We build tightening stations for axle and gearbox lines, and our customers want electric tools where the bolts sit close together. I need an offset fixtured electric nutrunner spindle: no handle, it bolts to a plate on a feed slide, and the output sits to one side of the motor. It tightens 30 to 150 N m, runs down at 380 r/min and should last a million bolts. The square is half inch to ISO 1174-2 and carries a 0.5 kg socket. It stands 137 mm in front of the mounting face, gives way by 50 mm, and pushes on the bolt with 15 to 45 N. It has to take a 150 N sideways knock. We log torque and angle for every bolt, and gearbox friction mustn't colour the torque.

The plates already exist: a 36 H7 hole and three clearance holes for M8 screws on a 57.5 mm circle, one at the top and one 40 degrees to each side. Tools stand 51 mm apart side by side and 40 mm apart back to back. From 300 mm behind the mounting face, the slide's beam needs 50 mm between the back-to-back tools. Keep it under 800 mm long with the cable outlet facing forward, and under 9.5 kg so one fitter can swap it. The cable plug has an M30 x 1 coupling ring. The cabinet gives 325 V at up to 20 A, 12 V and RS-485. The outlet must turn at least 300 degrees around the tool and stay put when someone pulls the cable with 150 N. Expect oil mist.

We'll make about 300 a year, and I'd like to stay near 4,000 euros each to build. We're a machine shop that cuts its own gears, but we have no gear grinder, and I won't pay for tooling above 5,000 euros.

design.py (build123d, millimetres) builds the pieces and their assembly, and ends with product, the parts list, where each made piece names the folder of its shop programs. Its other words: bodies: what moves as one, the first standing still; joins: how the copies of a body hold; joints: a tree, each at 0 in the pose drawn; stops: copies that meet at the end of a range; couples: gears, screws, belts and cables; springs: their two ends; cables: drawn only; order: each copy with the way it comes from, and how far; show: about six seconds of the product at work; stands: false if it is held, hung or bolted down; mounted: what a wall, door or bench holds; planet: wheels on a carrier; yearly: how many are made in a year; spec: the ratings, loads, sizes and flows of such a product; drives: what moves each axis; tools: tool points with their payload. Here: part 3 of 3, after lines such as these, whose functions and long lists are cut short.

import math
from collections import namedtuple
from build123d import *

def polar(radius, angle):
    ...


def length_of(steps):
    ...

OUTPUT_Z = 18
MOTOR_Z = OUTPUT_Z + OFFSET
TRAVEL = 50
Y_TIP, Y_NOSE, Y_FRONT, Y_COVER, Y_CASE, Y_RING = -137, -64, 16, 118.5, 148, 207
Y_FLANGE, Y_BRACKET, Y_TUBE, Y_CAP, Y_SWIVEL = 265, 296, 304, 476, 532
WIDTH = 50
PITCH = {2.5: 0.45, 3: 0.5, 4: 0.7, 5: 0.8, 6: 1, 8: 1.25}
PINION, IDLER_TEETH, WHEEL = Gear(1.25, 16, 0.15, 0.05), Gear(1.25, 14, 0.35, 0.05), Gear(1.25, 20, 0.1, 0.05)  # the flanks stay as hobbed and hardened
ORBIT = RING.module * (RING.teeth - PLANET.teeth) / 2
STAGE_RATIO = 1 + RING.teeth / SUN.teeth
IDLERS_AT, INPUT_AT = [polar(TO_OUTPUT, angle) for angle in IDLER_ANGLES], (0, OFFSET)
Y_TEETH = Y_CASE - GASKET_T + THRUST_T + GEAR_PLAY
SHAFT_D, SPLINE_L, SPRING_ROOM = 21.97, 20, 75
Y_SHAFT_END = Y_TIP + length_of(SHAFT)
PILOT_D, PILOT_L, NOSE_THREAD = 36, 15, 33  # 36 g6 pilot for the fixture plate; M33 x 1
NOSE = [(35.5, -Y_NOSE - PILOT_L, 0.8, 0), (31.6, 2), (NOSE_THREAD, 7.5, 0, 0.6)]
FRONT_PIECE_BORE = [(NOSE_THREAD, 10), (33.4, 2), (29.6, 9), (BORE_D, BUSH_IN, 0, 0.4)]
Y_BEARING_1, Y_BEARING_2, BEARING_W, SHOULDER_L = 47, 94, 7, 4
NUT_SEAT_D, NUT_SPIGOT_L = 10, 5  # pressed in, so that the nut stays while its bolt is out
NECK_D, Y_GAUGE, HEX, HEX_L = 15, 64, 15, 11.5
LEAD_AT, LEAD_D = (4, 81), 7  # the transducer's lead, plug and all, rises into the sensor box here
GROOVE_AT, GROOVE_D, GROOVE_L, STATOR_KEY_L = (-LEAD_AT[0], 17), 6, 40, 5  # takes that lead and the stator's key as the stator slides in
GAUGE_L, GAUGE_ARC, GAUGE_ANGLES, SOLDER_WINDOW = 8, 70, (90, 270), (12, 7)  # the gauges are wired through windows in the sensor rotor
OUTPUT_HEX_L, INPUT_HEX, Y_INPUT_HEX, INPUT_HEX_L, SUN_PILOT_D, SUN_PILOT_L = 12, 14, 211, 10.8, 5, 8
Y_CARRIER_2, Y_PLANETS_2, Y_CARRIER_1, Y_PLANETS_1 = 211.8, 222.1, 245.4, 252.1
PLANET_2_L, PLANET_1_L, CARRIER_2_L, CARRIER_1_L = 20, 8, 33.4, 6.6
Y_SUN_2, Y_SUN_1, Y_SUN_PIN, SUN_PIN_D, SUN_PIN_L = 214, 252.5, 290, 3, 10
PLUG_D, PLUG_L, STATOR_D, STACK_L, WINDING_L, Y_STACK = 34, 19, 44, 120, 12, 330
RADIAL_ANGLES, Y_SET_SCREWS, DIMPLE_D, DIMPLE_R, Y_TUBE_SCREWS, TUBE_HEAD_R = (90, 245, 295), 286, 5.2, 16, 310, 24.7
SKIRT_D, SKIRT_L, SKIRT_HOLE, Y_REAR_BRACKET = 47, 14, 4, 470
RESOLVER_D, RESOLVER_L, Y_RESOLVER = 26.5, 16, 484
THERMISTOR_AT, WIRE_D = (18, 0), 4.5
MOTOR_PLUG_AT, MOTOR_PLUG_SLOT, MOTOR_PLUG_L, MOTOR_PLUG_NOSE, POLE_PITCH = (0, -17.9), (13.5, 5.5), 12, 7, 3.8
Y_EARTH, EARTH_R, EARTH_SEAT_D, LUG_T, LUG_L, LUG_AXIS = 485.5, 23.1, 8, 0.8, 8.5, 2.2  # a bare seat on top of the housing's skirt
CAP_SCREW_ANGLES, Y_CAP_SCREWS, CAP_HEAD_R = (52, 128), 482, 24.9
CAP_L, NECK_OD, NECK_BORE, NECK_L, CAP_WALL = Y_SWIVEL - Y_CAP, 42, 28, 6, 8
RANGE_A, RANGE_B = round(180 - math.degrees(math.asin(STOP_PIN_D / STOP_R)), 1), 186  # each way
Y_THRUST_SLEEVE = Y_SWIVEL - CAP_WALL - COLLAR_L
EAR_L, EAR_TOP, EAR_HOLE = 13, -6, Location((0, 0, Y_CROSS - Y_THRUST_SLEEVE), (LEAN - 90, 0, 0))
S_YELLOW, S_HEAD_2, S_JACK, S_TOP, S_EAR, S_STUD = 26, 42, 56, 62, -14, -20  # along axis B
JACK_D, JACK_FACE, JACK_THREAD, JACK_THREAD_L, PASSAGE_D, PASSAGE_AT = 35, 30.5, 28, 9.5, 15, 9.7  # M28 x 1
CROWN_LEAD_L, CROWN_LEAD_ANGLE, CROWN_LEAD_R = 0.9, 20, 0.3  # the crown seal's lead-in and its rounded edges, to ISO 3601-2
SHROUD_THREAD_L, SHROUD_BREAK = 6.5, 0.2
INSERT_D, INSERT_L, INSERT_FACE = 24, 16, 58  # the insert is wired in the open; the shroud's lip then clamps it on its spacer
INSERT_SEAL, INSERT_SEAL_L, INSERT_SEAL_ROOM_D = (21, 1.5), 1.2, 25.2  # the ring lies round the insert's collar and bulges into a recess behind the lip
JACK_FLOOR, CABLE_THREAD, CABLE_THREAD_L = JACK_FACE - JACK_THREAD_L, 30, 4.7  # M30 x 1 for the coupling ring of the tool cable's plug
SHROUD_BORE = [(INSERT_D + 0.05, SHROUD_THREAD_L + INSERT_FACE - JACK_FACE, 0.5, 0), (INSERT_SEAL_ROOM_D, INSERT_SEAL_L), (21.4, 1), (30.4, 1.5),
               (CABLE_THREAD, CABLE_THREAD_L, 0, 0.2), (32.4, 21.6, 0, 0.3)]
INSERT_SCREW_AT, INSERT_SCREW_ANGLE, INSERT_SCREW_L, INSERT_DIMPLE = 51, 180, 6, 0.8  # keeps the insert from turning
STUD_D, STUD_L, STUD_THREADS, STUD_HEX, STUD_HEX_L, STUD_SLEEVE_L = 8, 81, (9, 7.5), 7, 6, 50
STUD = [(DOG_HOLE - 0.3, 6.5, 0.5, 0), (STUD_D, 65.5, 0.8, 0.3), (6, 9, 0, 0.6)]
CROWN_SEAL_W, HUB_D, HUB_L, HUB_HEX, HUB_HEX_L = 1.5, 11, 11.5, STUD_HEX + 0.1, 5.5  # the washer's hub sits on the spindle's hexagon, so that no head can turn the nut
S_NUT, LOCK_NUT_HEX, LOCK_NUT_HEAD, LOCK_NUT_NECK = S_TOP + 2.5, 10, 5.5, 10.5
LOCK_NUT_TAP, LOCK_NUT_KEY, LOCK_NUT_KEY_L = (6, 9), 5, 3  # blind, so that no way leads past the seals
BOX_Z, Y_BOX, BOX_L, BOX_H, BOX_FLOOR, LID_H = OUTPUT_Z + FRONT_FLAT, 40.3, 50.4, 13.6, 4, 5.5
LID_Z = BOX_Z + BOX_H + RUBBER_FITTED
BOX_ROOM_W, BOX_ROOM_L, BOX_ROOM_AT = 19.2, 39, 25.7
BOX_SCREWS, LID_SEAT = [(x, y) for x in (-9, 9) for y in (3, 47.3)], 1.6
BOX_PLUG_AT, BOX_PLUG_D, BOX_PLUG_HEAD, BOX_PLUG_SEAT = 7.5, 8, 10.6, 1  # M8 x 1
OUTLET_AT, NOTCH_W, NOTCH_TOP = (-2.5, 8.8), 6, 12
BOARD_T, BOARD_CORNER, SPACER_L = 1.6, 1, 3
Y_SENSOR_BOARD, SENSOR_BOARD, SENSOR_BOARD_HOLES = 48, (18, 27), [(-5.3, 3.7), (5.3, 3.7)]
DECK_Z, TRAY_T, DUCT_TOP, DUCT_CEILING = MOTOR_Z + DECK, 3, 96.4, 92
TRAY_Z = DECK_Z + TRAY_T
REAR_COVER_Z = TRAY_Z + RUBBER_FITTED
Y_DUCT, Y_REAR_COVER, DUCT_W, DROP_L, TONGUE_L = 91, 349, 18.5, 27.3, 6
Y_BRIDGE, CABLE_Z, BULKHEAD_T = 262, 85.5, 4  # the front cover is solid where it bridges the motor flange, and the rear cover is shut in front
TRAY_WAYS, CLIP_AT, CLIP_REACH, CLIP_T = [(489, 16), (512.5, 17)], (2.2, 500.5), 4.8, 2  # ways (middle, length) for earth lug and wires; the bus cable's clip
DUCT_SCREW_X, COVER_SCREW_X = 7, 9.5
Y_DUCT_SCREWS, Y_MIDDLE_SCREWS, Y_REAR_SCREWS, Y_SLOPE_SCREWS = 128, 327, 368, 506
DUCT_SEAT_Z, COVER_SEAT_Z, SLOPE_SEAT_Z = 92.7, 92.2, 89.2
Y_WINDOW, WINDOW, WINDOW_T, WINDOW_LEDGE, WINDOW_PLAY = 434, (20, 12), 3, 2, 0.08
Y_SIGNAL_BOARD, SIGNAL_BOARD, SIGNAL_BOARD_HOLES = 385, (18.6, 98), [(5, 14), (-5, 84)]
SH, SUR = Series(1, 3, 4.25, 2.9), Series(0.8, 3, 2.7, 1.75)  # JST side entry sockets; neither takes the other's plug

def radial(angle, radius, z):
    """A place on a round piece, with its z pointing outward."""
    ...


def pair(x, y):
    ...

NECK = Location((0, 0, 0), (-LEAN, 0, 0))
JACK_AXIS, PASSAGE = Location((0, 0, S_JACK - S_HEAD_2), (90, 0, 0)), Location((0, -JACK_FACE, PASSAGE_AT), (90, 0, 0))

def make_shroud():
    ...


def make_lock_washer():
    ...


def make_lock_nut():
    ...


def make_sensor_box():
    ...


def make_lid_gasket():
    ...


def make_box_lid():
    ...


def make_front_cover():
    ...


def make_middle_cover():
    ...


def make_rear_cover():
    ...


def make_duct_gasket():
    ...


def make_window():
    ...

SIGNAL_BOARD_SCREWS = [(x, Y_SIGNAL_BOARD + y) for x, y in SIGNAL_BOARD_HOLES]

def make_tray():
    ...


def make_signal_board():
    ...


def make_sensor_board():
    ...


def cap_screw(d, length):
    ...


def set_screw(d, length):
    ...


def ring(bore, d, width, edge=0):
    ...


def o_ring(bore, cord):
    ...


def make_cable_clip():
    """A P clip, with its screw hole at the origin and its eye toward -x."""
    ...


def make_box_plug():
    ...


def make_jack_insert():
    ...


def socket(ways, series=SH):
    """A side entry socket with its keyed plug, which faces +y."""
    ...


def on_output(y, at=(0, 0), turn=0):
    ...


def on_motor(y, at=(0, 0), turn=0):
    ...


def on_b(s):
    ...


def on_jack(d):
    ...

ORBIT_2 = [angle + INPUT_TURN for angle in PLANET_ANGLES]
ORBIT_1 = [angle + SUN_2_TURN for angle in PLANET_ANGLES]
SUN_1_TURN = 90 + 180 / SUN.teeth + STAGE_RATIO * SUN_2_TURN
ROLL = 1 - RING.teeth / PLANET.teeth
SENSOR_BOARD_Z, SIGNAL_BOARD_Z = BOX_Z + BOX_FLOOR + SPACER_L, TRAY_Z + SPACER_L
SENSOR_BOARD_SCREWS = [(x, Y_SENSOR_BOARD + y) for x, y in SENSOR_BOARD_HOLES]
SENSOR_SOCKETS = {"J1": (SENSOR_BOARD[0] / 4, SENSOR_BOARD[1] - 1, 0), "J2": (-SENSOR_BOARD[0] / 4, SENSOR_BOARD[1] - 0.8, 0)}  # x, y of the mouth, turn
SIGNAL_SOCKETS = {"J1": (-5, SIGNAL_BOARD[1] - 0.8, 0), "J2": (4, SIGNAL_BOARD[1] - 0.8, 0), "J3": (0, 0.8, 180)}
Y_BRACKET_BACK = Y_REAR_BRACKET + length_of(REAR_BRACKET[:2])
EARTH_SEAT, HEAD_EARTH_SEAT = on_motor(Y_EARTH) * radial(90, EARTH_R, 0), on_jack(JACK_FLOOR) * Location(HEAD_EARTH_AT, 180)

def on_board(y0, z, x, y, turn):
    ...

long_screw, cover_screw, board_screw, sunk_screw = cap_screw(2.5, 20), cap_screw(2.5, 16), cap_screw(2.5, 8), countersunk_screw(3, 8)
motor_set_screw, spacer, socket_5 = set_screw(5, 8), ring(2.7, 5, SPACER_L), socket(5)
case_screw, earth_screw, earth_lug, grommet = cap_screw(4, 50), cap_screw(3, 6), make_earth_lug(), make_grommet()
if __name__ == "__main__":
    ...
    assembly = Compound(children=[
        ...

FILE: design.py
        on_b(S_STUD + length_of(STUD[:2]) - STUD_HEX_L - STUD_SLEEVE_L) * ring(STUD_D + 0.05, STUD_D + 1, STUD_SLEEVE_L),  # Spindle sleeve-1
        on_b(S_TOP) * make_lock_washer(),  # Lock washer-1
        on_b(S_TOP - CROWN_LEAD_L - CROWN_SEAL_W / 2) * o_ring(12.2, 1),  # Crown seal-1
        on_b(S_NUT) * make_lock_nut(),  # Lock nut-1
        on_jack(JACK_FACE) * make_shroud(),  # Shroud-1
        on_jack(INSERT_FACE) * make_jack_insert(),  # Jack insert-1
        on_jack(JACK_FLOOR) * ring(22, INSERT_D, INSERT_FACE - INSERT_L - JACK_FLOOR),  # Insert spacer-1
        on_jack(INSERT_FACE + INSERT_SEAL_L / 2) * o_ring(*INSERT_SEAL),  # Insert seal-1
        on_jack(INSERT_SCREW_AT) * radial(INSERT_SCREW_ANGLE, INSERT_D / 2 - INSERT_DIMPLE + INSERT_SCREW_L, 0) * set_screw(3, INSERT_SCREW_L),  # Insert screw-1
        Pos(0, Y_BOX, BOX_Z) * make_sensor_box(),  # Sensor box-1
        Pos(0, Y_BOX, BOX_Z + BOX_H) * make_lid_gasket(),  # Lid gasket-1
        Pos(0, Y_BOX, LID_Z) * make_box_lid(),  # Box lid-1
        Location((0, Y_BOX + BOX_PLUG_SEAT, BOX_Z + BOX_PLUG_AT), (90, 0, 0)) * make_box_plug(),  # Box plug-1
        Location((OUTLET_AT[0], Y_BOX + BOX_ROOM_AT + BOX_ROOM_L / 2, BOX_Z + OUTLET_AT[1]), (-90, 0, 0)) * grommet,  # Grommet-1
        Location((*LEAD_AT, BOX_Z + BOX_FLOOR), (180, 0, 0)) * grommet,  # Grommet-2
        Location((0, Y_REAR_COVER, CABLE_Z), (-90, 0, 0)) * grommet,  # Grommet-3
        *[Pos(x, Y_BOX + y, LID_Z + LID_SEAT) * long_screw for x, y in BOX_SCREWS],  # Long cover screw
        *[Pos(x, y, DUCT_SEAT_Z) * long_screw for x, y in pair(DUCT_SCREW_X, Y_DUCT_SCREWS)],  # Long cover screw
        Pos(0, Y_DUCT, DECK_Z) * make_front_cover(),  # Front cover-1
        Pos(0, Y_BRACKET, TRAY_Z) * make_middle_cover(),  # Middle cover-1
        Pos(0, Y_REAR_COVER, TRAY_Z) * make_duct_gasket(),  # Duct gasket-1
        Pos(0, Y_REAR_COVER, REAR_COVER_Z) * make_rear_cover(),  # Rear cover-1
        Pos(0, Y_WINDOW, DUCT_TOP - WINDOW_T) * make_window(),  # Window-1
        Pos(0, Y_BRACKET, DECK_Z) * make_tray(),  # Tray-1
        Pos(*CLIP_AT, TRAY_Z) * make_cable_clip(),  # Cable clip-1
        Pos(*CLIP_AT, TRAY_Z + CLIP_T) * cap_screw(2.5, 5),  # Clip screw-1
        *[Pos(x, y, COVER_SEAT_Z) * cover_screw for x, y in pair(COVER_SCREW_X, Y_MIDDLE_SCREWS) + pair(COVER_SCREW_X, Y_REAR_SCREWS)],  # Cover screw
        *[Pos(x, y, SLOPE_SEAT_Z) * cover_screw for x, y in pair(COVER_SCREW_X, Y_SLOPE_SCREWS)],  # Cover screw
        Pos(0, Y_SENSOR_BOARD, SENSOR_BOARD_Z) * make_sensor_board(),  # Sensor board-1
        Pos(0, Y_SIGNAL_BOARD, SIGNAL_BOARD_Z) * make_signal_board(),  # Signal board-1
        *[Pos(x, y, SENSOR_BOARD_Z - SPACER_L) * spacer for x, y in SENSOR_BOARD_SCREWS],  # Spacer
        *[Pos(x, y, TRAY_Z) * spacer for x, y in SIGNAL_BOARD_SCREWS],  # Spacer
        *[Pos(x, y, SENSOR_BOARD_Z + BOARD_T) * board_screw for x, y in SENSOR_BOARD_SCREWS],  # Board screw
        *[Pos(x, y, SIGNAL_BOARD_Z + BOARD_T) * board_screw for x, y in SIGNAL_BOARD_SCREWS],  # Board screw
        on_board(Y_SENSOR_BOARD, SENSOR_BOARD_Z, *SENSOR_SOCKETS["J1"]) * socket(5, SUR),  # Transducer socket-1
        on_board(Y_SENSOR_BOARD, SENSOR_BOARD_Z, *SENSOR_SOCKETS["J2"]) * socket_5,  # Five way socket-1
        on_board(Y_SIGNAL_BOARD, SIGNAL_BOARD_Z, *SIGNAL_SOCKETS["J3"]) * socket_5,  # Five way socket-2
        on_board(Y_SIGNAL_BOARD, SIGNAL_BOARD_Z, *SIGNAL_SOCKETS["J1"]) * socket(4),  # Four way socket-1
        on_board(Y_SIGNAL_BOARD, SIGNAL_BOARD_Z, *SIGNAL_SOCKETS["J2"]) * socket(6),  # Six way socket-1
    ])

# ================================================================ product
STEEL, PIN_STEEL, LIGHT, CAST = "alloy steel 42CrMo4", "bearing steel 100Cr6", "aluminium 6061-T6", "aluminium A356"
# The gears are sized for a million bolts, of which only the last turn takes the full torque.
GEAR_STEEL = "case-hardening steel 16MnCr5"
BLACK, ANODISED, PAINTED = "blackened steel", "#38383a anodised", "dark grey paint"
X, Y, Z, FRONT, UP_B = [1, 0, 0], [0, 1, 0], [0, 0, 1], [0, -1, 0], list(NECK.z_axis.direction)
DOWN, DOWN_B, ALONG_JACK, INTO_JACK = [0, 0, -1], [-v for v in UP_B], list(on_jack(0).z_axis.direction), list(-on_jack(0).z_axis.direction)


def made(name, material, finish, **more):
    return {name: {"folder": name.lower().replace(" ", "_"), "material": material, "finish": finish, **more}}


def bought(name, what, finish="steel", **more):
    return {name: {"bought": what, "finish": finish, **more}}


def thread(male, d, pitch, start, end):
    return {"male": male, "d": d, "pitch": pitch, "from": list(start), "to": list(end)}


def axial(male, d, pitch, z0, z1):
    return thread(male, d, pitch, (0, 0, z0), (0, 0, z1))


def copies(name, *numbers):
    return [f"{name}-{n}" for n in numbers]


def put(names, way=None, travel=30, **more):
    names = [names] if isinstance(names, str) else names
    return {"put": [n if n[-1].isdigit() or n[0] == "@" else n + "-1" for n in names], **({"from": list(way), "travel": travel} if way else {}), **more}


def group(name, *steps):
    return {"group": name, "steps": list(steps)}


def outward(angle):
    x, z = polar(1, angle)
    return [-x, 0, z]


def spot(place):
    return list(place.position)


def hinge(name, on, place, axis=Y, **more):
    return {"name": name, "type": "hinge", "on": on, "moves": name, "at": spot(place), "axis": axis, **more}


def way(body, place, direction):
    return [body, spot(place) if isinstance(place, Location) else list(place), list(direction)]


def through_swivel(jack_at, neck_angle, sleeve_angle, sweep, radius, y):
    """A wire's way from the jack, past the lock spindle and through the thrust sleeve, into a loose coil of that sweep and radius in the rear cap."""
    neck = (("swivel B", S_HEAD_2 + 2, 7.6), ("swivel sleeve", S_YELLOW + 4, 7.3), ("swivel A", 11, 6.5))

    def coil(angle):
        opened = 1 - math.exp(-abs(angle) / 70)
        return on_motor(y + (Y_THRUST_SLEEVE + 8 - y) * (1 - opened) ** 1.5, polar(5 + (radius - 5) * opened**2, sleeve_angle + angle)).position

    count = math.ceil(abs(sweep) / 60)
    return [way("swivel B", on_jack(INSERT_FACE - INSERT_L) * Pos(*jack_at), INTO_JACK),
            way("swivel B", on_jack(17) * Pos(jack_at[0], jack_at[1] - 2), INTO_JACK),
            *(way(body, on_b(s) * Pos(*polar(r, neck_angle)), DOWN_B) for body, s, r in neck),
            way("swivel A", on_motor(Y_SWIVEL + 1, polar(4, sleeve_angle)), FRONT),
            *(way("frame", coil(a), (coil(1.01 * a) - coil(a)).normalized()) for a in (sweep * k / count for k in range(1, count + 1)))]


def pole(y, k):
    return way("frame", on_motor(y, (MOTOR_PLUG_AT[0] + k * POLE_PITCH, MOTOR_PLUG_AT[1])), FRONT)


def plug(y0, z, x, y, turn, series=SH):
    return on_board(y0, z, x, y, turn) * Pos(0, 1.5, series.height / 2)


def cable(d, finish, *points):
    return {"d": d, "finish": finish, "through": list(points)}


BUS_PLUG, FEEDBACK_PLUG, SENSOR_PLUG = (plug(Y_SIGNAL_BOARD, SIGNAL_BOARD_Z, *at) for at in SIGNAL_SOCKETS.values())
COIL_PLUG, AMPLIFIER_PLUG = (plug(Y_SENSOR_BOARD, SENSOR_BOARD_Z, *at, series) for at, series in zip(SENSOR_SOCKETS.values(), (SUR, SH)))
POCKET_WAY = [[[0, -21, 0], [side * 20, 0, 0]] for side in (1, -1)]
Y_MOTOR_PLUG_BACK, Y_WINDING_BACK = Y_BRACKET_BACK + MOTOR_PLUG_L, Y_STACK + STACK_L + WINDING_L
CLIP_EYE = Pos(CLIP_AT[0] - CLIP_REACH, CLIP_AT[1], TRAY_Z + 2.5)
SENSOR = "rotary transformer and 720 line quadrature angle encoder 20 x 32 x 36 with bridge electronics, 5 V 60 mA"
MOTOR = "frameless brushless servo motor 44 x 120 with thermistor, 325 V, 12000 rpm, 1.6 N m rated, 5.7 N m peak at 20 A"
RESOLVER = "frameless resolver size 10, 26.5 x 16"
MOTOR_PLUG = "keyed and latched 3 pole connector 13.4 x 5.4, 500 V 30 A"

product = {
    "name": "Offset fixtured electric nutrunner spindle, 150 N m",
    "yearly": 300,
    "pieces": {
        **made("Sliding shaft", STEEL, "dark grey steel"),
        **made("Nose", STEEL, BLACK, threads=[axial(True, NOSE_THREAD, 1, length_of(NOSE), length_of(NOSE[:2]))]),
        **made("Guide bush", "phosphor bronze", "bronze"),
        **made("Travel spring", "spring steel", "steel"),
        **made("Spline sleeve", STEEL, "steel"),
        **made("Front piece", STEEL, BLACK, threads=[axial(False, NOSE_THREAD, 1, -PILOT_L, FRONT_PIECE_BORE[0][1] - PILOT_L)]),
        **made("Centring bush", "phosphor bronze", "bronze"),
        **made("Front housing", STEEL, BLACK),
        **made("Round nut", STEEL, BLACK),
        **made("Torque shaft", STEEL, "steel"),
        **made("Coupling", STEEL, "steel"),
        **made("Offset cover", STEEL, BLACK),
        **made("Gasket", "card", "dark grey card"),  # oil-proof gasket fibre, squeezed by a tenth
        **made("Offset housing", STEEL, BLACK),
        **made("Output gear", GEAR_STEEL, "steel"),
        **made("Idler", GEAR_STEEL, "steel"),
        **made("Input gear", GEAR_STEEL, "steel"),
        **made("Ring gear", STEEL, BLACK),
        **made("End washer", "spring steel", "steel"),
        **made("Second carrier", STEEL, "steel"),
        **made("Second planet", GEAR_STEEL, "steel"),
        **made("Second sun", GEAR_STEEL, "steel"),
        **made("First carrier", STEEL, "steel"),
        **made("First planet", GEAR_STEEL, "steel"),
        **made("First sun", GEAR_STEEL, "steel"),
        **made("Motor flange", LIGHT, ANODISED),
        **made("Front bracket", LIGHT, ANODISED),
        **made("Winding liner", "phenolic laminate", "brown plastic"),
        **made("Motor housing", LIGHT, ANODISED),
        **made("Rear bracket", LIGHT, "aluminium"),
        **made("Rotor shaft", STEEL, "steel"),
        **made("Rear cap", LIGHT, ANODISED),
        **made("Thrust sleeve", STEEL, BLACK, threads=[thread(False, STUD_D, PITCH[STUD_D], *(spot(EAR_HOLE * Pos(0, 0, s)) for s in (EAR_TOP, S_EAR)))]),
        **made("First head", CAST, PAINTED),
        **made("Yellow sleeve", "aluminium 7075-T6", "#f2b81c paint"),
        **made("Second head", CAST, PAINTED, threads=[thread(False, JACK_THREAD, 1, *(spot(JACK_AXIS * Pos(0, 0, JACK_FACE - d)) for d in (0, JACK_THREAD_L - 1.6)))]),
        **made("Shroud", LIGHT, ANODISED, threads=[axial(True, JACK_THREAD, 1, -SHROUD_THREAD_L, -1.5),
                                                   axial(False, CABLE_THREAD, 1, *(length_of(SHROUD_BORE[:k]) - SHROUD_THREAD_L for k in (5, 4)))]),
        **made("Lock spindle", STEEL, BLACK, threads=[axial(True, STUD_D, PITCH[STUD_D], STUD[0][1], STUD[0][1] + STUD_THREADS[0]), axial(True, 6, 1, STUD_L, STUD_L - STUD_THREADS[1])]),
        **made("Lock washer", "stainless steel 303", "stainless steel"),
        **made("Lock nut", STEEL, BLACK, threads=[axial(False, 6, 1, -LOCK_NUT_NECK, LOCK_NUT_TAP[1] - LOCK_NUT_NECK)]),
        **made("Sensor box", LIGHT, ANODISED),
        **made("Lid gasket", "rubber NBR", "black rubber"),
        **made("Box lid", LIGHT, ANODISED),
        **made("Front cover", LIGHT, ANODISED),
        **made("Middle cover", LIGHT, ANODISED),
        **made("Rear cover", LIGHT, ANODISED),
        **made("Duct gasket", "rubber NBR", "black rubber"),
        **made("Window", "acrylic", "#5a5c60 plastic"),  # smoked, so that the lamps shine through
        **made("Tray", "mild steel S235", BLACK),
        **made("Sensor board", "FR4", "green plastic"),
        **made("Signal board", "FR4", "green plastic"),
        **bought("Wiper", "wiper seal 22 x 28 x 4", "black rubber", material="rubber NBR"),
        **bought("Shaft seal", "shaft seal G 17 x 23 x 3", "black rubber", material="rubber NBR"),
        **bought("Neck seal", "ORING 39.5x1.5", "black rubber"),
        **bought("Swivel seal", "ORING 28.5x1", "black rubber"),
        **bought("Crown seal", "ORING 12x1", "black rubber"),
        **bought("Insert seal", "ORING 21x1.5", "black rubber"),
        **bought("Shaft stop ring", "snap ring SB 26 for a bore", flexible=True, material="spring steel"),
        **bought("Lock ring", "snap ring SB 38 for a bore", flexible=True, material="spring steel"),
        **bought("Transducer circlip", "circlip DIN 471 20 x 1.2", flexible=True, material="spring steel"),
        **bought("Motor circlip", "circlip DIN 472 28 x 1.2 for a bore", flexible=True, material="spring steel"),
        **bought("Swivel circlip", "circlip DIN 471 28 x 1.5", flexible=True, material="spring steel"),
        **bought("Cross pin", "spring pin ISO 8752 4 x 28", material="spring steel"),
        **bought("Sun pin", "spring pin ISO 8752 3 x 10", material="spring steel"),
        **bought("Grease nipple", "drive-in cup grease nipple 5 x 6", BLACK),
        **bought("Mounting bolt", "ISO4762 M8x80", BLACK),
        **bought("Mounting screw", "ISO4762 M8x30", BLACK),
        **bought("Module screw", "ISO4762 M8x20", BLACK),
        **bought("Tie bolt", "ISO4762 M6x90", BLACK),
        **bought("Case screw", "ISO4762 M4x50", BLACK),
        **bought("Flange screw", "ISO4762 M6x12", BLACK),
        **bought("Motor set screw", "ISO4026 M5x8", BLACK),
        **bought("Insert screw", "ISO4026 M3x6", BLACK),
        **bought("Countersunk screw", "ISO10642 M3x8", BLACK),
        **bought("Earth screw", "ISO4762 M3x6"),
        **bought("Long cover screw", "ISO4762 M2.5x20", BLACK),
        **bought("Cover screw", "ISO4762 M2.5x16", BLACK),
        **bought("Board screw", "ISO4762 M2.5x8"),
        **bought("Clip screw", "ISO4762 M2.5x5"),
        **bought("Box plug", "screw plug M8 x 1 with collar and hexagon socket", "dark grey steel", threads=[axial(True, 8, 1, 0, -5)]),
        **bought("Dowel", "hardened and ground pin ISO 8734 5 m6 x 12, 60 HRC", material=PIN_STEEL),
        **bought("Stop pin", "hardened and ground pin ISO 8734 3 m6 x 10, 60 HRC", material=PIN_STEEL),
        **bought("Limit pin", "hardened and ground pin ISO 8734 3 m6 x 14, 60 HRC", material=PIN_STEEL),
        **bought("Second planet pin", "hardened and ground bearing pin 6 h5 x 32, 60 HRC", material=PIN_STEEL),
        **bought("First planet pin", "hardened and ground bearing pin 6 h5 x 14, 60 HRC", material=PIN_STEEL),
        **bought("Pilot bush", "wrapped plain bush ISO 3547 5 x 7 x 8", "bronze", material="phosphor bronze"),
        **bought("Second needle cage", "needle roller cage K 6 x 9 x 10", grams=1.1),
        **bought("First needle cage", "needle roller cage K 6 x 9 x 8", grams=0.8),
        **bought("Output needle bearing", "full complement drawn cup needle bearing F-1712", grams=14),
        **bought("Idler needle bearing", "full complement drawn cup needle bearing HN 1210", grams=5.3),
        **bought("Input needle bearing", "full complement drawn cup needle bearing HN 1212", grams=10.5),
        **bought("Rear needle bearing", "full complement drawn cup needle bearing HN 1612", grams=14),
        **bought("Output thrust washer", "hardened thrust washer DIN 988 18 x 25 x 1"),
        **bought("Idler thrust washer", "hardened thrust washer DIN 988 8 x 14 x 1"),
        **bought("Input thrust washer", "hardened thrust washer DIN 988 13 x 19 x 1"),
        **bought("Rear thrust washer", "hardened thrust washer DIN 988 17 x 24 x 1"),
        **bought("Transducer inner ring", "BEARING 6804"),
        **bought("Transducer outer ring", "BEARING 6804"),
        **bought("Front inner ring", "BEARING 6001 C3"),
        **bought("Front outer ring", "BEARING 6001 C3"),
        **bought("Rear inner ring", "BEARING 6000 C3"),
        **bought("Rear outer ring", "BEARING 6000 C3"),
        **bought("Wave spring", "wave spring washer for a 26 bearing, 1.8 free and 1 fitted, 40 N", flexible=True, material="spring steel", grams=0.5),
        **bought("Strain gauge", "foil shear strain gauge, half bridge, 350 ohm", "amber plastic", grams=0.1),
        **bought("Sensor stator", SENSOR, grams=45),
        **bought("Sensor rotor", SENSOR, "copper", grams=40),
        **bought("Motor stator", MOTOR, "copper", grams=1050),
        **bought("Motor rotor", MOTOR, grams=230),
        **bought("Resolver stator", RESOLVER, grams=30),
        **bought("Resolver rotor", RESOLVER, "copper", grams=14),
        **bought("Earth lug", "ring terminal M3 for 1.5 mm2", "brass"),
        **bought("Jack insert", "keyed connector insert 24 x 16, 7 power contacts 630 V 30 A and 5 signal contacts", "black plastic", material="PBT-GF30 V0", grams=16),
        **bought("Motor socket", MOTOR_PLUG, "yellow plastic", material="PA6 V0", grams=2.5),
        **bought("Motor plug", MOTOR_PLUG, "yellow plastic", material="PA6 V0", grams=2),
        **bought("Insert spacer", "nylon spacer sleeve 22 x 24 x 21", "white plastic", material="PA6"),
        **bought("Sleeve bush", "nylon insulating bush 20 x 21.9 x 22", "white plastic", material="PA6"),
        **bought("Spindle sleeve", "PVC insulating sleeve 8 x 9, 50 long", "black plastic", material="PVC"),
        **bought("Cable clip", "nylon P clip for a 3 cable", "white plastic", material="PA6"),
        **bought("Lead sleeve", "glass silk insulating sleeve 3.2 x 4.4, 24 long", "white plastic", material="silicone"),
        **bought("Harness bush", "nylon insulating bush 13.4 x 14.9 x 12", "white plastic", material="PA6"),
        **bought("Grommet", "slit push-in cable grommet with barbs, 2.8 x 7", "black rubber", material="rubber NBR"),
        **bought("Spacer", "nylon spacer 2.7 x 5 x 3", "white plastic", material="PA6"),
        # A socket and the plug in it are one piece
        **bought("Four way socket", "JST SH side entry socket SM04B-SRSS-TB with its keyed plug, 50 V 1 A", "white plastic", grams=0.2),
        **bought("Five way socket", "JST SH side entry socket SM05B-SRSS-TB with its keyed plug, 50 V 1 A", "white plastic", grams=0.25),
        **bought("Six way socket", "JST SH side entry socket SM06B-SRSS-TB with its keyed plug, 50 V 1 A", "white plastic", grams=0.3),
        **bought("Transducer socket", "JST SUR side entry socket SM05B-SURS-TF with its keyed plug, 30 V 0.5 A", "white plastic", grams=0.1),
    },
    "bodies": {
        "frame": ["Offset housing-1"],
        "spindle": ["Spline sleeve-1", "Torque shaft-1", "Cross pin-1", "Shaft stop ring-1", "Travel spring-1", "Sensor rotor-1", "Transducer circlip-1",
                    "Coupling-1", "Output gear-1", *copies("Strain gauge", 1, 2), *copies("Transducer inner ring", 1, 2)],
        "shaft": ["Sliding shaft-1"],
        "idler": ["Idler-1"],
        "second idler": ["Idler-2"],
        "input": ["Input gear-1", "Pilot bush-1", "Second carrier-1", *copies("Second planet pin", 1, 2, 3)],
        **{f"second planet {n}": [f"Second planet-{n}", *copies("Second needle cage", 2 * n - 1, 2 * n)] for n in (1, 2, 3)},
        "first carrier": ["First carrier-1", "Second sun-1", *copies("First planet pin", 1, 2, 3)],
        **{f"first planet {n}": [f"First planet-{n}", f"First needle cage-{n}"] for n in (1, 2, 3)},
        "rotor": ["Rotor shaft-1", "Motor rotor-1", "First sun-1", "Sun pin-1", "Front inner ring-1", "Rear inner ring-1", "Resolver rotor-1"],
        "swivel A": ["First head-1", "Thrust sleeve-1", "Swivel circlip-1", "Stop pin-2", "Lock spindle-1", "Lock nut-1", "Lock washer-1", "Crown seal-1",
                     "Sleeve bush-1", "Spindle sleeve-1"],
        "swivel sleeve": ["Yellow sleeve-1", "Limit pin-1", *copies("Swivel seal", 1, 2)],
        "swivel B": ["Second head-1", "Shroud-1", "Jack insert-1", "Insert screw-1", "Harness bush-1", "Insert spacer-1", "Insert seal-1", "Earth lug-2", "Earth screw-2"],
    },
    # Every screw, the nose, the shroud and the lock spindle's foot are set in thread locker, and the tray, the sensor box and the cap's seat in flange sealant,
    # which the list leaves out
    "joins": [
        *[[a + "-1", b + "-1", "press"] for a, b in (
            ("Wiper", "Nose"), ("Guide bush", "Nose"), ("Centring bush", "Front piece"), ("Grease nipple", "Front piece"), ("Cross pin", "Spline sleeve"),
            ("Cross pin", "Torque shaft"), ("Shaft seal", "Offset cover"), ("First sun", "Rotor shaft"), ("Front inner ring", "Rotor shaft"),
            ("Rear inner ring", "Rotor shaft"), ("Stop pin", "Rear cap"), ("Input needle bearing", "Offset cover"), ("Rear needle bearing", "Offset housing"),
            ("Limit pin", "Yellow sleeve"), ("Pilot bush", "Input gear"), ("Sun pin", "Rotor shaft"), ("Sun pin", "First sun"))],
        ["Grease nipple-2", "Offset housing-1", "press"],
        ["Stop pin-2", "Thrust sleeve-1", "press"],
        *[[f"Grommet-{n}", name + "-1", "press"] for n, name in enumerate(("Sensor box", "Sensor box", "Rear cover"), 1)],
        *[[name, "Front housing-1", "press"] for name in copies("Round nut", 1, 2)],
        *[[f"Dowel-{n}", name + "-1", "press"] for n, name in enumerate(("Front housing", "Offset cover", *["Offset housing"] * 4), 1)],
        *[[name, "Offset cover-1", "press"] for name in ("Output needle bearing-1", *copies("Idler needle bearing", 1, 3))],
        *[[name, "Offset housing-1", "press"] for name in ("Output needle bearing-2", *copies("Idler needle bearing", 2, 4))],
        *[[f"{stage} planet pin-{n}", f"{stage} carrier-1", "press"] for stage in ("First", "Second") for n in (1, 2, 3)],
        *[[name, "Torque shaft-1", "press"] for name in copies("Transducer inner ring", 1, 2)],
        *[[name, "Torque shaft-1", "glue"] for name in (*copies("Strain gauge", 1, 2), "Sensor rotor-1")],
        *[[a + "-1", b + "-1", "glue"] for a, b in (
            ("Sensor stator", "Front housing"), ("Motor stator", "Motor housing"), ("Motor rotor", "Rotor shaft"), ("Resolver stator", "Rear bracket"),
            ("Resolver rotor", "Rotor shaft"), ("Second sun", "First carrier"), ("Window", "Rear cover"),
            ("Harness bush", "Second head"), ("Sleeve bush", "Thrust sleeve"), ("Spindle sleeve", "Lock spindle"), ("Lead sleeve", "Rear bracket"), ("Motor socket", "Rear bracket"))],
        *[[a + "-1", b + "-1", "snap"] for a, b in (
            ("Shaft stop ring", "Spline sleeve"), ("Transducer circlip", "Torque shaft"), ("Motor circlip", "Front bracket"), ("Swivel circlip", "Thrust sleeve"))],
        *[[name, "Ring gear-1", "snap"] for name in copies("Lock ring", 1, 2)],
        *[[name, "Sensor board-1", "solder"] for name in ("Transducer socket-1", "Five way socket-1")],
        *[[name, "Signal board-1", "solder"] for name in ("Four way socket-1", "Five way socket-2", "Six way socket-1")],
    ],
    "joints": [
        hinge("spindle", "frame", on_output(Y_BEARING_1)),
        {"name": "travel", "type": "slide", "on": "spindle", "moves": "shaft", "at": spot(on_output(Y_SHAFT_END)), "axis": Y, "range": [0, TRAVEL]},
        *[hinge(name, "frame", on_output(Y_TEETH, at)) for name, at in zip(("idler", "second idler"), IDLERS_AT)],
        hinge("input", "frame", on_motor(Y_TEETH)),
        *[hinge(f"second planet {n}", "input", on_motor(Y_PLANETS_2 + PLANET_2_L / 2, polar(ORBIT, a))) for n, a in enumerate(ORBIT_2, 1)],
        hinge("first carrier", "frame", on_motor(Y_SUN_2 + SUN_PILOT_L / 2)),  # it floats between its planets and the input gear's bush
        *[hinge(f"first planet {n}", "first carrier", on_motor(Y_PLANETS_1 + PLANET_1_L / 2, polar(ORBIT, a))) for n, a in enumerate(ORBIT_1, 1)],
        hinge("rotor", "frame", on_motor(Y_BRACKET)),
        # The lock nut squeezes all three swivel joints. It is slackened to set them, and has no joint of its own
        hinge("swivel A", "frame", on_motor(Y_SWIVEL + NECK_L / 2), range=[-RANGE_A, RANGE_A], holds_by=["Thrust sleeve-1", "Rear cap-1"]),
        hinge("swivel sleeve", "swivel A", on_b(S_YELLOW), UP_B, range=[-RANGE_B / 2, RANGE_B / 2], holds_by=["Yellow sleeve-1", "First head-1"]),
        hinge("swivel B", "swivel sleeve", on_b(S_HEAD_2), UP_B, range=[-RANGE_B / 2, RANGE_B / 2], holds_by=["Second head-1", "Yellow sleeve-1"]),
    ],
    "stops": [
        {"joint": "travel", "at": 0, "between": ["Sliding shaft-1", "Shaft stop ring-1"]},
        {"joint": "travel", "at": TRAVEL, "between": ["Sliding shaft-1", "Torque shaft-1"]},
        *[{"joint": "swivel A", "at": side * RANGE_A, "between": copies("Stop pin", 2, 1)} for side in (-1, 1)],
        *[{"joint": "swivel sleeve", "at": side * RANGE_B / 2, "between": ["Limit pin-1", "First head-1"]} for side in (-1, 1)],
        *[{"joint": "swivel B", "at": side * RANGE_B / 2, "between": ["Second head-1", "Limit pin-1"]} for side in (-1, 1)],
    ],
    "couples": [
        *[{"follows": name, "drive": "spindle", "ratio": -WHEEL.teeth / IDLER_TEETH.teeth, "between": [f"Idler-{n}", "Output gear-1"]} for n, name in enumerate(("idler", "second idler"), 1)],
        {"follows": "input", "drive": "idler", "ratio": -IDLER_TEETH.teeth / PINION.teeth, "between": ["Input gear-1", "Idler-1"]},
        *[{"follows": f"second planet {n}", "drive": "input", "ratio": ROLL - 1, "between": [f"Second planet-{n}", "Ring gear-1"], "planet": True} for n in (1, 2, 3)],
        {"follows": "first carrier", "drive": "input", "ratio": STAGE_RATIO, "between": ["Second sun-1", "Second planet-1"], "planet": True},
        *[{"follows": f"first planet {n}", "drive": "first carrier", "ratio": ROLL - 1, "between": [f"First planet-{n}", "Ring gear-1"], "planet": True} for n in (1, 2, 3)],
        {"follows": "rotor", "drive": "first carrier", "ratio": STAGE_RATIO, "between": ["First sun-1", "First planet-1"], "planet": True},
    ],
    "springs": [{"copy": "Travel spring-1", "from": ["shaft", spot(on_output(Y_SHAFT_END - SPRING_ROOM))], "to": ["spindle", spot(on_output(Y_SHAFT_END + TRAVEL))]}],
    # 31.25 to 1 at 85 %: 5.7 N m gives 151, and 11875 rpm gives 380.
    "drives": [{"joint": "spindle", "by": ["Motor stator-1", "Motor rotor-1"], "rated": 42, "peak": 150, "speed": 2280, "brake": False}],
    "tools": [{"on": "Sliding shaft-1", "at": spot(on_output(Y_TIP)), "payload_kg": 0.5}],

    # Supply, all from the controller through the jack; the station's two-channel stop cuts the power stage there.
    #   Motor: three phases from the controller's 325 V link, which has their fuses; 5.6 A rated and 20 A rms for a bolt's last turn, on 1.5 mm2 wires
    #     to the motor plug on the rear bracket.
    #   Earth: 1.5 mm2 to its own screw on the motor housing, and a tail to another in the second head. Seats and threads are masked from anodising and paint,
    #     so they bond the other metal.
    #   12 V, 0.2 A and the RS-485 pair: bus cable through its clip to J1 of the signal board, which has a 0.35 A resetting fuse and makes 5 V and 3.3 V.
    #     An SM712 array right behind J1 clamps both lines of the pair to ground.
    #   Resolver and winding thermistor: their leads to J2 of the signal board.
    #   5 V, torque and both angle tracks: sensor cable from J3 of the signal board to J2 of the sensor board; supply and signal leads of the transducer to its J1,
    #     which is of a smaller series (AWG 32 cores, 60 mA), so that the two plugs in the box can't be swapped.
    #   Gauges: leads to the terminals of the bridge electronics, in the sensor rotor's windows.
    # Both swivels together take up 16 of wire. The loops in the cap give each phase 25, the bus cable 55 and the earth, which goes taut last, 90.
    # The wires are insulated with PTFE, and cores that run together are one cable
    "cables": [
        cable(2.2, "black rubber", *through_swivel((-4, 0), 200, 0, 200, 15, 513), pole(Y_MOTOR_PLUG_BACK, -1)),
        cable(2.2, "grey rubber", *through_swivel((4, 0), 340, 180, -205, 12.5, 515), pole(Y_MOTOR_PLUG_BACK, 0)),
        cable(2.2, "brown rubber", *through_swivel((2.5, -2), 305, 135, -160, 17, 512), pole(Y_MOTOR_PLUG_BACK, 1)),
        *[cable(2.2, finish, pole(Y_REAR_BRACKET, k), pole(Y_WINDING_BACK, k)) for k, finish in ((-1, "black rubber"), (0, "grey rubber"), (1, "brown rubber"))],
        cable(2.2, "green rubber", *through_swivel((-2.5, -2), 235, 45, 330, 19.5, 511), way("frame", (-2, 502, MOTOR_Z + 21.5), (0.4, -1, 0.6)),
              way("frame", EARTH_SEAT * Pos(LUG_L - 1, 0, LUG_AXIS), FRONT)),
        cable(2.2, "green rubber", way("swivel B", on_jack(INSERT_FACE - INSERT_L) * Pos(-5, 3.5), INTO_JACK), way("swivel B", on_jack(JACK_FLOOR + 9) * Pos(-8.5, 3.5), INTO_JACK),
              way("swivel B", HEAD_EARTH_SEAT * Pos(LUG_L - 1, 0, LUG_AXIS), X)),
        cable(2.8, "black rubber", *through_swivel((0, 0), 270, 90, -290, 16, 514.5), way("frame", (0, 513, DECK_Z - 1.5), (-0.4, -0.5, 1)),
              way("frame", CLIP_EYE * Pos(0, 2.5), FRONT), way("frame", CLIP_EYE * Pos(0, -2.5), FRONT), way("frame", BUS_PLUG, FRONT)),
        cable(2.2, "grey rubber", way("frame", (3, Y_RESOLVER + RESOLVER_L, MOTOR_Z + 10), Y), way("frame", (3, 508.5, DECK_Z - 1), Z),
              way("frame", (3.8, 501, 86), FRONT), way("frame", FEEDBACK_PLUG, FRONT)),
        cable(1.2, "white rubber", *[way("frame", on_motor(y, THERMISTOR_AT), Y) for y in (Y_WINDING_BACK, 497)],
              way("frame", (-9, 506, MOTOR_Z + 10), (1, 0.2, 1)), way("frame", (0.8, 507, DECK_Z), Z), way("frame", (1.5, 501, 85.5), FRONT), way("frame", FEEDBACK_PLUG * Pos(-2.2, 0), FRONT)),
        cable(2.8, "black rubber", way("frame", AMPLIFIER_PLUG, Y), *[way("frame", (OUTLET_AT[0], Y_DUCT + y, BOX_Z + OUTLET_AT[1]), Y) for y in (-6.5, 1)],
              way("frame", (-2, 106, 74), (0, 0.3, 1)), *[way("frame", (0, y, CABLE_Z), Y) for y in (120, Y_REAR_COVER + 10)], way("frame", SENSOR_PLUG, Y)),
        *[cable(1.4, finish, way("frame", (LEAD_AT[0] + dx, Y_BEARING_2 - STATOR_KEY_L - 0.5, OUTPUT_Z + GROOVE_AT[1] + 0.5), FRONT),
                *[way("frame", (LEAD_AT[0] + dx, LEAD_AT[1], z), Z) for z in (OUTPUT_Z + 24, BOX_Z + BOX_FLOOR)], way("frame", COIL_PLUG * Pos(dx, 0), FRONT))
          for dx, finish in ((-0.7, "red rubber"), (0.7, "grey rubber"))],
        *[cable(0.4, "copper", way("spindle", on_output(Y_GAUGE + GAUGE_L / 2 + 2 * side, polar(NECK_D / 2 + 0.2, angle)), outward(angle)),
                way("spindle", on_output(Y_GAUGE + (GAUGE_L + side * SOLDER_WINDOW[0]) / 2, polar(11.5, angle)), (0, side, 0)))
          for angle in GAUGE_ANGLES for side in (-1, 1)],
    ],
    "order": [
        put("Offset housing"),
        put(copies("Idler thrust washer", 2, 4), FRONT, 62),
        put(["Output needle bearing-2", *copies("Idler needle bearing", 2, 4)], FRONT, 62),
        put("Rear needle bearing", Y, 16),
        put(copies("Dowel", 3, 4), FRONT, 10),
        put(copies("Dowel", 5, 6), Y, 10),
        put("Grease nipple-2", outward(0), 10),
        put(["Output thrust washer-2", "Rear thrust washer"], FRONT, 50),
        put("Output gear", FRONT, 65),
        put(copies("Idler", 1, 2), FRONT, 95),
        group("input gear", put("Input gear"), put("Pilot bush", Y, 10)),
        put("@input gear", FRONT, 110),
        put(["Output thrust washer", "Input thrust washer"], FRONT, 40),
        put("Gasket", FRONT, 40),
        group("cover", put("Offset cover"), put("Shaft seal", Y, 22), put(copies("Idler thrust washer", 1, 3), Y, 16),
              put(["Output needle bearing", *copies("Idler needle bearing", 1, 3), "Input needle bearing"], Y, 20), put("Dowel-2", FRONT, 14)),
        put("@cover", FRONT, 40),
        put(copies("Case screw", 1, 2), Y, 75),
        *[group(f"planet {n}", put(f"Second planet-{n}"), put(f"Second needle cage-{2 * n - 1}", FRONT, 14), put(f"Second needle cage-{2 * n}", Y, 14)) for n in (1, 2, 3)],
        group("second stage", put("Second carrier"), *[put(f"@planet {n}", outward(a), 20) for n, a in enumerate(ORBIT_2, 1)], put(copies("Second planet pin", 1, 2, 3), Y, 36)),
        group("first stage", put("First carrier"), put(copies("First planet pin", 1, 2, 3), Y, 10), put("Second sun", FRONT, 20),
              put(copies("First needle cage", 1, 2, 3), Y, 12), put(copies("First planet", 1, 2, 3), Y, 12)),
        group("planetary gear", put("Ring gear"), put("End washer-1", FRONT, 8), put("Lock ring-1", FRONT, 8), put("@second stage", Y, 58), put("@first stage", Y, 56),
              put("End washer-2", Y, 8), put("Lock ring-2", Y, 8)),
        put("@planetary gear", Y, 20),
        put(copies("Tie bolt", 1, 2), FRONT, 110),
        put("Motor flange", Y, 10),
        put(copies("Flange screw", 1, 2, 3), Y, 45),
        group("rotor", put("Rotor shaft"), put("Motor rotor", Y, 175), put("First sun", FRONT, 20), put("Sun pin", outward(SUN_1_TURN), 14)),
        group("rear end", put("Rear bracket"), put("Wave spring", FRONT, 12), put("Resolver stator", Y, 20), put("Lead sleeve", Y, 34)),
        group("motor", put("Front bracket"), put(["Front inner ring", "Front outer ring"], Y, 24), put("Motor circlip", Y, 16), put("@rotor", Y, 82), put("Motor housing", Y, 200),
              *[put(f"Countersunk screw-{n}", outward(a), 14) for n, a in enumerate(RADIAL_ANGLES, 1)], put("Winding liner", Y, 186),
              put("Motor stator", Y, 186), put(["Rear inner ring", "Rear outer ring"], Y, 34), put("@rear end", Y, 34), put("Motor socket", Y, 34), put("Resolver rotor", Y, 20)),
        put("@motor", Y, 48),
        *[put(f"Motor set screw-{n}", outward(a), 20) for n, a in enumerate(RADIAL_ANGLES, 1)],
        group("torque shaft", put("Torque shaft"), put("Strain gauge-1", Z, 10), put("Strain gauge-2", DOWN, 10), put(["Transducer inner ring", "Transducer outer ring"], Y, 72),
              put("Sensor rotor", Y, 68), put("Spline sleeve", FRONT, 56), put("Cross pin", X, 32)),
        group("transducer", put("Front housing"), put("Dowel-1", FRONT, 10), put("@torque shaft", FRONT, 110), put("Sensor stator", Y, 68),
              put(["Transducer inner ring-2", "Transducer outer ring-2"], Y, 28), put("Transducer circlip", Y, 20), put("Coupling", Y, 18)),
        put("@transducer", FRONT, 20),
        *[put(f"Module screw-{n}", path=path) for n, path in enumerate(POCKET_WAY, 1)],
        put(copies("Round nut", 1, 2), path=[[0, NUT_SPIGOT_L + 5, 0], [0, 0, 20]]),
        group("front piece", put("Front piece"), put("Centring bush", Y, 14), put("Grease nipple-1", FRONT, 24)),
        put("@front piece", FRONT, 72),
        put([*copies("Mounting bolt", 1, 2), "Mounting screw"], FRONT, 130),
        put("Travel spring", FRONT, 80),
        put("Sliding shaft", FRONT, 82),
        put("Shaft stop ring", FRONT, 102),
        group("nose", put("Nose"), put("Guide bush", Y, 58), put("Wiper", FRONT, 8)),
        put("@nose", FRONT, 136),
        put("Motor plug", Y, 12),
        group("thrust sleeve", put("Thrust sleeve"), put("Stop pin-2", Z, 12), put("Sleeve bush", FRONT, 26)),
        group("cap", put("Rear cap"), put("Stop pin-1", FRONT, 56), put("@thrust sleeve", FRONT, 80), put("Swivel circlip", Y, 18), put("Neck seal", Y, 22)),
        put("@cap", Y, 30),
        *[put(f"Countersunk screw-{n}", outward(a), 16) for n, a in enumerate(CAP_SCREW_ANGLES, 4)],
        put("Earth lug", Z, 12),
        put("Earth screw", Z, 16),
        put("Tray", Z, 12),
        put(copies("Countersunk screw", 6, 7), Z, 14),
        put("Sensor box", Z, 35),
        put("Box plug", FRONT, 10),
        put("Grommet-2", Z, 20),
        put("Grommet", path=[[0, -7, 0], [0, 0, 14]]),
        put(copies("Spacer", 1, 2, 3, 4), Z, 30),
        group("sensor board", put("Sensor board"), put(["Transducer socket", "Five way socket-1"], Z, 6)),
        group("signal board", put("Signal board"), put(["Four way socket", "Five way socket-2", "Six way socket"], Z, 6)),
        put("@sensor board", Z, 30),
        put("@signal board", Z, 12),
        put(copies("Board screw", 1, 2, 3, 4), Z, 35),
        put("Cable clip", Z, 10),
        put("Clip screw", Z, 14),
        put(["Lid gasket", "Duct gasket"], Z, 15),
        put("Box lid", Z, 25),
        put("Front cover", Z, 40),
        put(copies("Long cover screw", 1, 2, 3, 4, 5, 6), Z, 50),
        group("rear cover", put("Rear cover"), put("Window", Z, 6)),
        put("@rear cover", Z, 22),
        put("Grommet-3", FRONT, 8),
        put("Middle cover", Z, 22),
        put(copies("Cover screw", 1, 2, 3, 4, 5, 6), Z, 24),
        put("First head", Y, 26),
        group("lock spindle", put("Lock spindle"), put("Spindle sleeve", UP_B, 68)),
        put("@lock spindle", UP_B, 70),
        group("yellow sleeve", put("Yellow sleeve"), put("Limit pin", UP_B, 18), put("Swivel seal-1", DOWN_B, 6), put("Swivel seal-2", UP_B, 6)),
        put("@yellow sleeve", UP_B, 46),
        group("second head", put("Second head"), put("Harness bush", ALONG_JACK, 24)),
        put("@second head", UP_B, 36),
        group("lock washer", put("Lock washer"), put("Crown seal", DOWN_B, 20)),
        put("@lock washer", UP_B, 30),
        put("Lock nut", UP_B, 24),
        put("Earth lug-2", ALONG_JACK, 14),
        put("Earth screw-2", ALONG_JACK, 20),
        put("Insert spacer", ALONG_JACK, 14),
        put("Jack insert", ALONG_JACK, 10),
        put("Insert seal", ALONG_JACK, 6),
        put("Shroud", ALONG_JACK, 40),
        put("Insert screw", (-1, 0, 0), 12),
    ],
    "show": [
        {"move": {"swivel sleeve": 90, "swivel B": 90}, "seconds": 1.2},
        {"move": {"swivel A": 60}, "seconds": 0.8},
        {"move": {"travel": 37}, "seconds": 0.8},
        {"move": {"spindle": 1080, "travel": 15}, "seconds": 2, "steady": True},
        {"move": {"spindle": 1140}, "seconds": 0.6},
        {"light": True, "seconds": 0.3},
        {"move": {"travel": 0, "swivel A": 0}, "seconds": 0.8},
    ],
    "stands": False,
    "mounted": ["Front piece-1"],
    "spec": {"size": [WIDTH, 710, None], "grams": 8300,
             "mates": [["Shroud-1", "M30x1"]],
             "loads": [{"joint": "spindle", "newton_metres": 150}, {"on": "Shroud-1", "newtons": 150, "way": X}, {"on": "Sliding shaft-1", "newtons": 150, "way": X}]},
}
